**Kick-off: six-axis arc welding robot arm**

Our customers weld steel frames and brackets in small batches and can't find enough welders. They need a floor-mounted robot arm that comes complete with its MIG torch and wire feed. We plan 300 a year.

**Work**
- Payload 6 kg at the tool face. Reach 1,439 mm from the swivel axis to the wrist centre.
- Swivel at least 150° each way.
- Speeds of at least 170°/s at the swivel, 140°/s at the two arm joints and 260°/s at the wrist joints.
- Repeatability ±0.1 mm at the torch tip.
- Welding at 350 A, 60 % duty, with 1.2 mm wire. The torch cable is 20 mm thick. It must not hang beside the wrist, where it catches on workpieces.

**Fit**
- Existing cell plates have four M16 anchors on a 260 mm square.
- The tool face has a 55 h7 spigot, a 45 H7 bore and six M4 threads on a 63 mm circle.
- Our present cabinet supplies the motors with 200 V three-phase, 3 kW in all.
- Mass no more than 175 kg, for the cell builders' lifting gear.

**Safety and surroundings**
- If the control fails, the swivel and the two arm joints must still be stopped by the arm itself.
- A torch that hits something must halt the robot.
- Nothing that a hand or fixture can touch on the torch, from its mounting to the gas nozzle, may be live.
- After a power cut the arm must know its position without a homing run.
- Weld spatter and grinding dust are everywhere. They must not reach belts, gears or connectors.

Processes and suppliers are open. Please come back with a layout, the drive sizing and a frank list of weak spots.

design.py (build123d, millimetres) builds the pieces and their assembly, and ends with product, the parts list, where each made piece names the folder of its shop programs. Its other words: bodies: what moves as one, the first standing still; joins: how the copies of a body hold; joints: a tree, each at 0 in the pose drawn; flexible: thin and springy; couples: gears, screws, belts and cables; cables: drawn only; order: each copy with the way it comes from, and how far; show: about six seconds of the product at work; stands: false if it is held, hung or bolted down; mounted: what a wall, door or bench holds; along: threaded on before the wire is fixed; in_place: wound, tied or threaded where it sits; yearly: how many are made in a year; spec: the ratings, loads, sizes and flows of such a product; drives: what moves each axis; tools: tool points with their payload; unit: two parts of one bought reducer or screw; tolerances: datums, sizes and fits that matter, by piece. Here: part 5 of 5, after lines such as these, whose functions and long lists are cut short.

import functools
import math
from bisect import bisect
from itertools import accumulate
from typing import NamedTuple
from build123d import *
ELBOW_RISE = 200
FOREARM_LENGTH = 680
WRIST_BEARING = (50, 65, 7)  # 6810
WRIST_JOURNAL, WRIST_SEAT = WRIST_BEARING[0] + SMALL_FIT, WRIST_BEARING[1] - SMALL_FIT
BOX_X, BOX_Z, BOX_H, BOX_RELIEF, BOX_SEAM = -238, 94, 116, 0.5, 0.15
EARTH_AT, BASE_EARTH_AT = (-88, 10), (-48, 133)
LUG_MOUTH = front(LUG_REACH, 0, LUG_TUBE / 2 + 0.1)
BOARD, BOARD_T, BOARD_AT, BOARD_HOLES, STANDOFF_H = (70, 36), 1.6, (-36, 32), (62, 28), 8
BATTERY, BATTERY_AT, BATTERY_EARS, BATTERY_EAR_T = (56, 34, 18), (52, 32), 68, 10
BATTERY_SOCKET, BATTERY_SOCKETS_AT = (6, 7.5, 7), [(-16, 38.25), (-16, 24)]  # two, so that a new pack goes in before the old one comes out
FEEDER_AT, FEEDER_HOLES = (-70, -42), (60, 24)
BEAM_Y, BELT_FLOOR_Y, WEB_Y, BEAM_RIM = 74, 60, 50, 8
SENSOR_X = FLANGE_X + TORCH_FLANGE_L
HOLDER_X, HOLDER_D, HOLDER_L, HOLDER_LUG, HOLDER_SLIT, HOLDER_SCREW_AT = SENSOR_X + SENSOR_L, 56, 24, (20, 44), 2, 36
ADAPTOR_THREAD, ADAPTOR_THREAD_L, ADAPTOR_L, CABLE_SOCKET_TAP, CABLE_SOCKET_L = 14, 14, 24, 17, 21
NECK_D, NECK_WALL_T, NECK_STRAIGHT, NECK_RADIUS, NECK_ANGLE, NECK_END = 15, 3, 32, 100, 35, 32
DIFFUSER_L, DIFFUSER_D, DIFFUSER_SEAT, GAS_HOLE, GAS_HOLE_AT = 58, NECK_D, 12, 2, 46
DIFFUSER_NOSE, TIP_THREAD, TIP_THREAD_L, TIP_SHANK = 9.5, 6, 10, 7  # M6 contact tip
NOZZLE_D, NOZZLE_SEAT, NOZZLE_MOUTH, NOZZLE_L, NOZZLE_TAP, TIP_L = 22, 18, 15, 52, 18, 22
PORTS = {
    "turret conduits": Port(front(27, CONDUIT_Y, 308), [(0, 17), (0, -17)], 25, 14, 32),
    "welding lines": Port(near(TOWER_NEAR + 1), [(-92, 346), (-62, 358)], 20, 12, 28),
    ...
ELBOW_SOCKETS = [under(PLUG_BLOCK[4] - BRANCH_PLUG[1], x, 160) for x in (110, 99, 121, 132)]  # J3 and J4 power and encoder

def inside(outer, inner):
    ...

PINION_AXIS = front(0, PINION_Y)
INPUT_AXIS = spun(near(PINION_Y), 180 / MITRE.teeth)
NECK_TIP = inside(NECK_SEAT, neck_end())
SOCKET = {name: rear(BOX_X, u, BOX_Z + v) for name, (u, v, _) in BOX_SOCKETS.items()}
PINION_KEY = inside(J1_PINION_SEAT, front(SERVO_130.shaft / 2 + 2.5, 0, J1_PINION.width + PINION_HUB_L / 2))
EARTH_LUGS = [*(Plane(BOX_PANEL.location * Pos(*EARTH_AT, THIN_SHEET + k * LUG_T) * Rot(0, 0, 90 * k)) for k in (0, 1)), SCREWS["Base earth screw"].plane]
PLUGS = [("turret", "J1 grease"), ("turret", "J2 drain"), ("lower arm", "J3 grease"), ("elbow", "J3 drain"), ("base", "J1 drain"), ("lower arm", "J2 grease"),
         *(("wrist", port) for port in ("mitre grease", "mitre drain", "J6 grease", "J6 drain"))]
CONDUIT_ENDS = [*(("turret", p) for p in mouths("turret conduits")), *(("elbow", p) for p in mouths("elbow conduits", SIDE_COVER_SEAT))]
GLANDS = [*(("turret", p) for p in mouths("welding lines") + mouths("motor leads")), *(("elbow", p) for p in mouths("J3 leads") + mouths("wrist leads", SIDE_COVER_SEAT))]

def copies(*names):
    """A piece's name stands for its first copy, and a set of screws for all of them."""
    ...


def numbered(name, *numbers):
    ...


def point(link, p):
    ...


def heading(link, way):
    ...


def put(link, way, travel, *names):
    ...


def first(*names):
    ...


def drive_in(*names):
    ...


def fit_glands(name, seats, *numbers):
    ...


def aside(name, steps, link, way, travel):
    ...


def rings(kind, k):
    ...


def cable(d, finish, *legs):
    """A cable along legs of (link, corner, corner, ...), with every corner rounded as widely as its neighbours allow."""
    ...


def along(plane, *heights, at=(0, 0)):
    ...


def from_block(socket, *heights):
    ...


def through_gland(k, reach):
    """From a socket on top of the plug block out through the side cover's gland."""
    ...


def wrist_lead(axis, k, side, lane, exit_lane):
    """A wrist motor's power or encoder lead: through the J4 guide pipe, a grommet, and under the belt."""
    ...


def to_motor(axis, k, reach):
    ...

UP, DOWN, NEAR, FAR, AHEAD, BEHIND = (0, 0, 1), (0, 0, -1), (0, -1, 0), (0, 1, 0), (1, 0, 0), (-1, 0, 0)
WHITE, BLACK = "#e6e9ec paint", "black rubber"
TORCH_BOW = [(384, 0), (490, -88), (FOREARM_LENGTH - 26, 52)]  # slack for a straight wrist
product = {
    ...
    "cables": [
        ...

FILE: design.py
        # J3 and J4 motors: power with brake, and encoder
        *(cable(5, BLACK, ("elbow", *from_block(ELBOW_SOCKETS[k], 0, 22), (108 - 7 * k, 20, 70), *along(GLANDS[4][1], -76, 52, at=(3 - 6 * k, 0)), *to_motor("J3", k, 24))) for k in (0, 1)),
        *(cable(4, BLACK, ("elbow", *from_block(ELBOW_SOCKETS[2 + k], 0, 22), (140, -30, 96 + 8 * k), *to_motor("J4", k, 28))) for k in (0, 1)),
        # J5 and J6 motors: power with brake, and encoder
        *(wrist_lead("J5", k, -1, (-17, 3), (-17, 3)) for k in (0, 1)),
        *(wrist_lead("J6", k, 1, (-10, -14), (10, -14)) for k in (0, 1)),
        # Feeder and shock sensor
        cable(5, BLACK, ("elbow", *through_gland(5, 70), (-40, -112, 206), (-40, -70, 206))),
        cable(3, BLACK, ("elbow", *through_gland(4, 66), (2, -9, ELBOW_RISE + 14), (40, -9, ELBOW_RISE + 14)),
              ("forearm", (250, 8, 14), *((x, 13, z) for x, z in TORCH_BOW)), ("wrist", (90, 11.6, 0), (140, 11.6, 0)), ("flange", (SENSOR_X + 4, 11.6, 0))),
        # Torch cable: wire liner, gas and welding current
        cable(20, BLACK, ("elbow", (FEEDER_AT[0] + 62, 0, ELBOW_RISE), (100, 0, ELBOW_RISE)), ("forearm", *((x, 0, z) for x, z in TORCH_BOW)), ("wrist", (90, 0, 0), (140, 0, 0)), ("flange", (HOLDER_X - ADAPTOR_L, 0, 0))),
        # Its coiled steel liner guides the wire on to the contact tip
        cable(3.8, "steel", ("flange", (HOLDER_X - ADAPTOR_L, 0, 0), *along(NECK_TIP, -NECK_END - NECK_RADIUS * math.tan(math.radians(NECK_ANGLE / 2)), DIFFUSER_L - TIP_SHANK))),
        # Battery to its board, board to the encoder socket, and protective earth
        *(cable(1.6, finish, ("base", (BOX_X + 12, BATTERY_AT[0] - BATTERY[0] / 2, z), (BOX_X + 12, 10, z), (BOX_X + 36, 6, z), (BOX_X + 36, -16, z), (BOX_X + STANDOFF_H + BOARD_T + BATTERY_SOCKET[2], -16, z))) for finish, z in (("red rubber", BOX_Z + 37), (BLACK, BOX_Z + 39.5))),
        cable(3, BLACK, ("base", (BOX_X + 10, -56, BOX_Z + 32), (BOX_X + 34, -56, BOX_Z + 32), *along(SOCKET["signal"], -34, -12, at=(0, 12)))),
        cable(4, "green rubber", ("base", *along(inside(EARTH_LUGS[0], LUG_MOUTH), 0, 16), (BOX_X + 42, -50, BOX_Z + EARTH_AT[1] + 2), *along(SOCKET["power"], -42, -12, at=(0, 12)))),
        cable(4, "green rubber", ("base", *along(inside(EARTH_LUGS[1], LUG_MOUTH), 0, 26), *along(inside(EARTH_LUGS[2], LUG_MOUTH), 22, 0))),
    ],
    # The lines are pulled through their glands and plugged in before each cover is screwed down, and the gears are greased before the plugs go in.
    "order": [
        first("Base"),
        put("base", UP, 80, "J1 output O-ring", "Drain O-ring", "Stop buffer-1"),
        put("base", UP, 50, "Stop pin-1"),
        *aside("turret", [first("Turret"), put("turret", DOWN, 60, "J1 lip seal", "J1 case O-ring"), put("turret", DOWN, 60, "J1 reducer case", "J1 reducer output", "J1 centre gear"), *drive_in("J1 case screw")], "base", UP, 80),
        *drive_in("J1 output screw"),
        put("base", DOWN, 110, "Sleeve O-ring"),
        put("base", DOWN, 240, "Cable sleeve"),
        *drive_in("Sleeve screw"),
        put("turret", UP, 220, "Main motor O-ring-1"),
        *aside("J1 motor", [first("Main servo motor-1", "Main servo rotor-1"), put("turret", DOWN, 40, "J1 pinion"), put("turret", PINION_KEY.z_dir, 70, "Pinion set screw")], "turret", UP, 260),
        *drive_in("J1 motor screw"),
        put("turret", NEAR, 60, "J2 case O-ring"),
        put("turret", NEAR, 60, "J2 reducer case", "J2 reducer output"),
        *drive_in("J2 case screw"),
        put("turret", FAR, 100, "J2 lip seal", "Main motor O-ring-2"),
        *aside("J2 motor", [first("Main servo motor-2", "Main servo rotor-2"), put("turret", NEAR, 40, "J2 input gear"), *drive_in("J2 draw bolt")], "turret", FAR, 150),
        *drive_in("J2 motor screw"),
        put("turret", NEAR, 60, *numbered("Stop buffer", 2, 3)),
        put("turret", NEAR, 60, *numbered("Stop pin", 2, 3)),
        put("turret", AHEAD, 30, "Stop dog"),
        *drive_in("Dog screw"),
        *aside("lower arm", [first("Lower arm"), put("lower arm", FAR, 40, *numbered("Output O-ring", 1, 2))], "turret", NEAR, 150),
        put("turret", NEAR, 120, "J2 clamp ring"),
        *drive_in("J2 output screw"),
        put("turret", NEAR, 60, "Shoulder cap"),
        *drive_in("Cap screw"),
        *aside("elbow", [
            first("Elbow housing"),
            put("elbow", NEAR, 60, "J3 case O-ring"),
            put("elbow", NEAR, 90, "J3 reducer case", "J3 reducer output"),
            put("elbow", NEAR, 60, *numbered("Stop buffer", 4, 5)),
            put("elbow", NEAR, 60, *numbered("Stop pin", 4, 5)),
            *drive_in("J3 case screw"),
            put("elbow", FAR, 120, "J3 lip seal", "J3 motor O-ring"),
            *aside("J3 motor", [first("J3 servo motor", "J3 servo rotor"), put("elbow", NEAR, 40, "J3 input gear"), *drive_in("J3 draw bolt")], "elbow", FAR, 170),
            *drive_in("J3 motor screw"),
            *aside("J4 gear", [first("J4 reducer case", "J4 reducer output", "J4 wave generator"), put("elbow", BEHIND, 20, "J4 drive tube"), *drive_in("Drive tube screw")], "elbow", AHEAD, 160),
            *drive_in("J4 case screw"),
            put("elbow", BEHIND, 30, *rings("Tube", 1)),
            put("elbow", BEHIND, 30, "J4 hollow pulley"),
            *drive_in("J4 pulley screw"),
            *aside("J4 motor", [first("J4 servo motor", "J4 servo rotor"), put("elbow", BEHIND, 40, "J4 motor plate"), *drive_in("J4 motor screw"), put("elbow", BEHIND, 30, "J4 motor pulley"),
                                put("elbow", NEAR, 40, "Pulley set screw-1")], "elbow", BEHIND, 130),
            *drive_in("J4 plate screw, thread lock"),
            {"put": ["J4 belt-1"], "in_place": "wound"},  # endless: slipped on while the plate screws are slack, then tensioned
        ], "elbow", FAR, 60),
        put("elbow", NEAR, 120, "J3 clamp ring"),
        *drive_in("J3 output screw"),
        put("forearm", AHEAD, 200, "J4 guide pipe"),
        put("forearm", AHEAD, 30, "Forearm"),
        *drive_in("J4 output screw"),
        put("wrist", AHEAD, 140, "Wrist housing"),

        put("forearm", FAR, 50, "J5 reducer case", "J5 reducer output", "J5 wave generator"),
        *drive_in("J5 case screw"),
        put("wrist", NEAR, 140, "J5 clamp ring"),
        put("wrist", NEAR, 140, "J5 output screw"),
        put("wrist", NEAR, 70, "Sealing cap"),
        *aside("pinion shaft", [first("J6 pinion shaft"), put("wrist", BEHIND, 130, *rings("Pinion", 1)), put("wrist", BEHIND, 130, "Pinion circlip"), put("wrist", BEHIND, 40, *rings("Small", 3)),
                                put("wrist", BEHIND, 20, "Shim ring-3"), put("wrist", BEHIND, 20, "Mitre gear-2"), put("wrist", PINION_AXIS.x_dir, 25, "Mitre gear pin-2")], "wrist", AHEAD, 160),
        {"put": numbered("Keeper washer", 1, 2), "path": [heading("wrist", move) for move in ((1, 0, 0), (0, 4, 0), (40, 0, 0))]},
        *drive_in("Keeper screw, thread lock"),
        # A tube through the trunnion's open end backs the first bearing's inner ring while the shaft is pressed in; the second bearing follows, pressed on both rings with the shaft on the anvil.
        *aside("trunnion", [first("Wrist trunnion"), put("wrist", FAR, 25, *rings("Small", 1)), put("wrist", FAR, 25, *rings("Wrist", 1)),
                            *aside("input shaft", [first("J6 input shaft"), put("wrist", FAR, 25, "Shim ring-2"), put("wrist", FAR, 25, "Mitre gear-1"), put("wrist", INPUT_AXIS.x_dir, 25, "Mitre gear pin-1")], "wrist", FAR, 50),
                            put("wrist", NEAR, 35, *rings("Small", 2)), put("wrist", NEAR, 20, "Shim ring"), put("wrist", FAR, 25, "Wrist bearing spacer")], "wrist", NEAR, 50),
        *drive_in("Trunnion screw"),
        put("wrist", AHEAD, 50, "J6 lip seal", "Chamber O-ring"),
        put("wrist", AHEAD, 30, "J6 bearing housing"),
        put("wrist", AHEAD, 30, "J6 case O-ring"),
        *aside("J6 gear", [first("J6 reducer case", "J6 reducer output", "J6 wave generator"), put("wrist", BEHIND, 20, "J6 ring gear"), *drive_in("Ring gear screw")], "wrist", AHEAD, 70),
        *drive_in("Head screw"),
        put("wrist", AHEAD, 90, "Wrist liner"),
        put("wrist", AHEAD, 20, "Tool flange"),
        *drive_in("J6 output screw"),
        *aside("J5 motor", [first("Wrist servo motor-1", "Wrist servo rotor-1"), put("forearm", FAR, 40, "Wrist motor plate-1"), *drive_in("J5 motor screw"), put("forearm", FAR, 30, "J5 motor pulley"),
                            put("forearm", BEHIND, 30, "Pulley set screw-2")], "forearm", FAR, 130),
        *aside("J6 motor", [first("Wrist servo motor-2", "Wrist servo rotor-2"), put("forearm", NEAR, 40, "Wrist motor plate-2"), *drive_in("J6 motor screw"), put("forearm", NEAR, 30, "J6 motor pulley"),
                            put("forearm", AHEAD, 30, "Pulley set screw-4")], "forearm", NEAR, 130),
        put("forearm", FAR, 30, "J5 input pulley"),
        put("forearm", AHEAD, 60, "Pulley set screw-3"),
        put("forearm", NEAR, 30, "J6 input pulley"),
        put("wrist", INPUT_AXIS.x_dir, 60, "Pulley set screw-5"),
        *drive_in("J5 plate screw, thread lock", "J6 plate screw, thread lock"),
        {"put": copies("J5 belt", "J6 belt"), "in_place": "wound"},  # endless: slipped on while the plate screws are slack, then tensioned
        put("forearm", NEAR, 40, "Cover gasket-1", "Lead grommet-1", "Zero hole plug"),
        put("forearm", NEAR, 30, "Near forearm cover"),
        put("forearm", FAR, 40, "Cover gasket-2", "Lead grommet-2"),
        put("forearm", FAR, 30, "Far forearm cover"),
        put("elbow", BEHIND, 50, "Rear cover gasket"),
        *aside("rear cover", [first("Elbow rear cover"), put("elbow", BEHIND, 20, "J4 lip seal")], "elbow", BEHIND, 50),
        put("elbow", NEAR, 30, "Plug block", "Side cover gasket"),
        *drive_in("Plug block screw"),
        *fit_glands("Conduit fitting", CONDUIT_ENDS, 1, 2),
        *fit_glands("Cable gland", GLANDS, 1, 2, 3, 4, 5),
        *aside("side cover", [first("Elbow side cover"), *fit_glands("Angled conduit fitting", CONDUIT_ENDS[2:], 1, 2), *fit_glands("Cable gland", GLANDS, 6)], "elbow", NEAR, 40),
        put("turret", NEAR, 20, "Lid gasket"),
        put("turret", NEAR, 20, "Turret lid"),
        put("turret", NEAR, 20, "Lid plug"),
        put("lower arm", NEAR, 30, *numbered("Saddle clamp", 1, 2)),
        *drive_in("Near cover screw", "Far cover screw", "Rear cover screw", "Side cover screw", "Lid screw", "Clamp screw"),
        *(put(link, PORTS[port].plane.z_dir, 20, f"Grease plug-{k + 1}") for k, (link, port) in enumerate(PLUGS)),
        put("base", BEHIND, 20, "Earth lug-3", "Box gasket"),
        *drive_in("Base earth screw"),
        *aside("connector box", [
            first("Connector box"),
            put("base", BEHIND, 20, *numbered("Board standoff", 1, 2, 3, 4)),
            put("base", BEHIND, 30, "Motor power socket", "Encoder socket", "Welding socket", "Gas coupling", "Earth screw"),
            *(put("base", AHEAD, 90, lug) for lug in numbered("Earth lug", 1, 2)),
            put("base", AHEAD, 90, "Power socket nut", "Large lock nut", *numbered("Small lock nut", 1, 2), "Earth nut"),
            *aside("battery card", [first("Battery board"), put("base", AHEAD, 20, *numbered("Battery socket", 1, 2))], "base", AHEAD, 90),
            put("base", AHEAD, 90, "Encoder battery"),
            *drive_in("Board screw", "Battery screw"),
        ], "base", BEHIND, 40),
        *drive_in("Near box screw", "Far box screw"),
        *aside("feeder", [first("Feeder bracket"), put("elbow", UP, 20, "Wire feeder"), *drive_in("Feeder screw")], "elbow", BEHIND, 120),
        *drive_in("Bracket screw, thread lock"),
        put("flange", AHEAD, 20, "Tool pin"),
        put("flange", AHEAD, 20, "Torch flange"),
        *drive_in("Tool screw"),
        *aside("sensor", [first("Shock sensor"), put("flange", BEHIND, 20, "Tool pin-2"), put("flange", AHEAD, 20, "Tool pin-3")], "flange", AHEAD, 20),
        *drive_in("Sensor screw"),
        *aside("holder", [first("Torch holder"), put("flange", FAR, 20, "Torch key pin")], "flange", AHEAD, 20),
        *drive_in("Holder screw"),
        *aside("torch body", [first("Torch housing"), put("flange", AHEAD, 60, "Torch inner body"), put("flange", BEHIND, 20, "Power adaptor")], "flange", AHEAD, 60),
        *drive_in("Holder clamp screw"),
        *aside("neck", [first("Neck fitting"), put("flange", AHEAD, 20, "Swan neck"), put("flange", BEHIND, 25, "Neck pin"),
                        *({"put": copies(name), "along": "Swan neck-1"} for name in ("Neck bush", "Hand nut")), {"put": ["Neck jacket-1"], "in_place": "threaded"},
                        *(put("flange", NECK_TIP.z_dir, 70, name) for name in ("Gas diffuser", "Nozzle insulator", "Contact tip", "Gas nozzle")), put("flange", BEHIND, 12, "Neck O-ring")], "flange", AHEAD, 30),
        put("base", DOWN, 50, *numbered("Floor anchor", 1, 2, 3, 4)),  # on site the robot is lowered onto anchors set in the floor
        *({"put": numbered(name, *pair), "path": [[0, 0, 60], [0, side * 150, 0]]} for name in ("Anchor washer", "Anchor nut") for side, pair in ((1, (1, 2)), (-1, (3, 4)))),
    ],
    "show": [
        {"move": {"J1": -35, "J2": 50, "J3": 8, "J4": 35, "J5": -20, "J6": -60}, "seconds": 1.5},
        {"move": {"J1": -25, "J2": 60, "J3": 4, "J4": 25, "J5": -30, "J6": -40}, "seconds": 0.6},
        {"move": {"J1": 0, "J2": 52, "J3": 15, "J4": 0, "J5": -35, "J6": 0}, "seconds": 1.2, "steady": True},
        {"move": {"J1": 25, "J2": 60, "J3": 4, "J4": -25, "J5": -30, "J6": 40}, "seconds": 1.2, "steady": True},
        {"move": {"J1": 45, "J2": 35, "J3": -20, "J4": -70, "J5": -10, "J6": 170}, "seconds": 1},
        {"move": {"J1": 0, "J2": 0, "J3": 0, "J4": 0, "J5": 0, "J6": 0}, "seconds": 1.3},
    ],
    "tolerances": {
        "Wrist trunnion": {"features": [{"at": [WRIST_JOURNAL / 2, 0, WRIST_BEARING[2]], "size": "js6"}]},
        "Forearm": {"features": [{"at": [FOREARM_LENGTH, 3 - BELT_FLOOR_Y, 0], "size": "JS6"}]},
    },
    "stands": False,
    "mounted": ["Base-1", *numbered("Floor anchor", 1, 2, 3, 4)],
    "spec": {
        "grams": 155000,
        "volts": 200,  # from the cabinet's amplifiers
        "watts": 3000,  # an estimate: the six motors never give their 4450 W together
        # The gas comes by hose, the feeder's valve and the torch cable; only its way through the torch is listed
        "flows": [{"of": "shielding gas", "bar": 0.3, "bore": 1.8, "in": point("flange", (HOLDER_X + CABLE_SOCKET_L + 2, 0, 0)), "out": point("flange", NECK_TIP.from_local_coords((6, 0, DIFFUSER_L + TIP_L - 4)))}],
    },
}
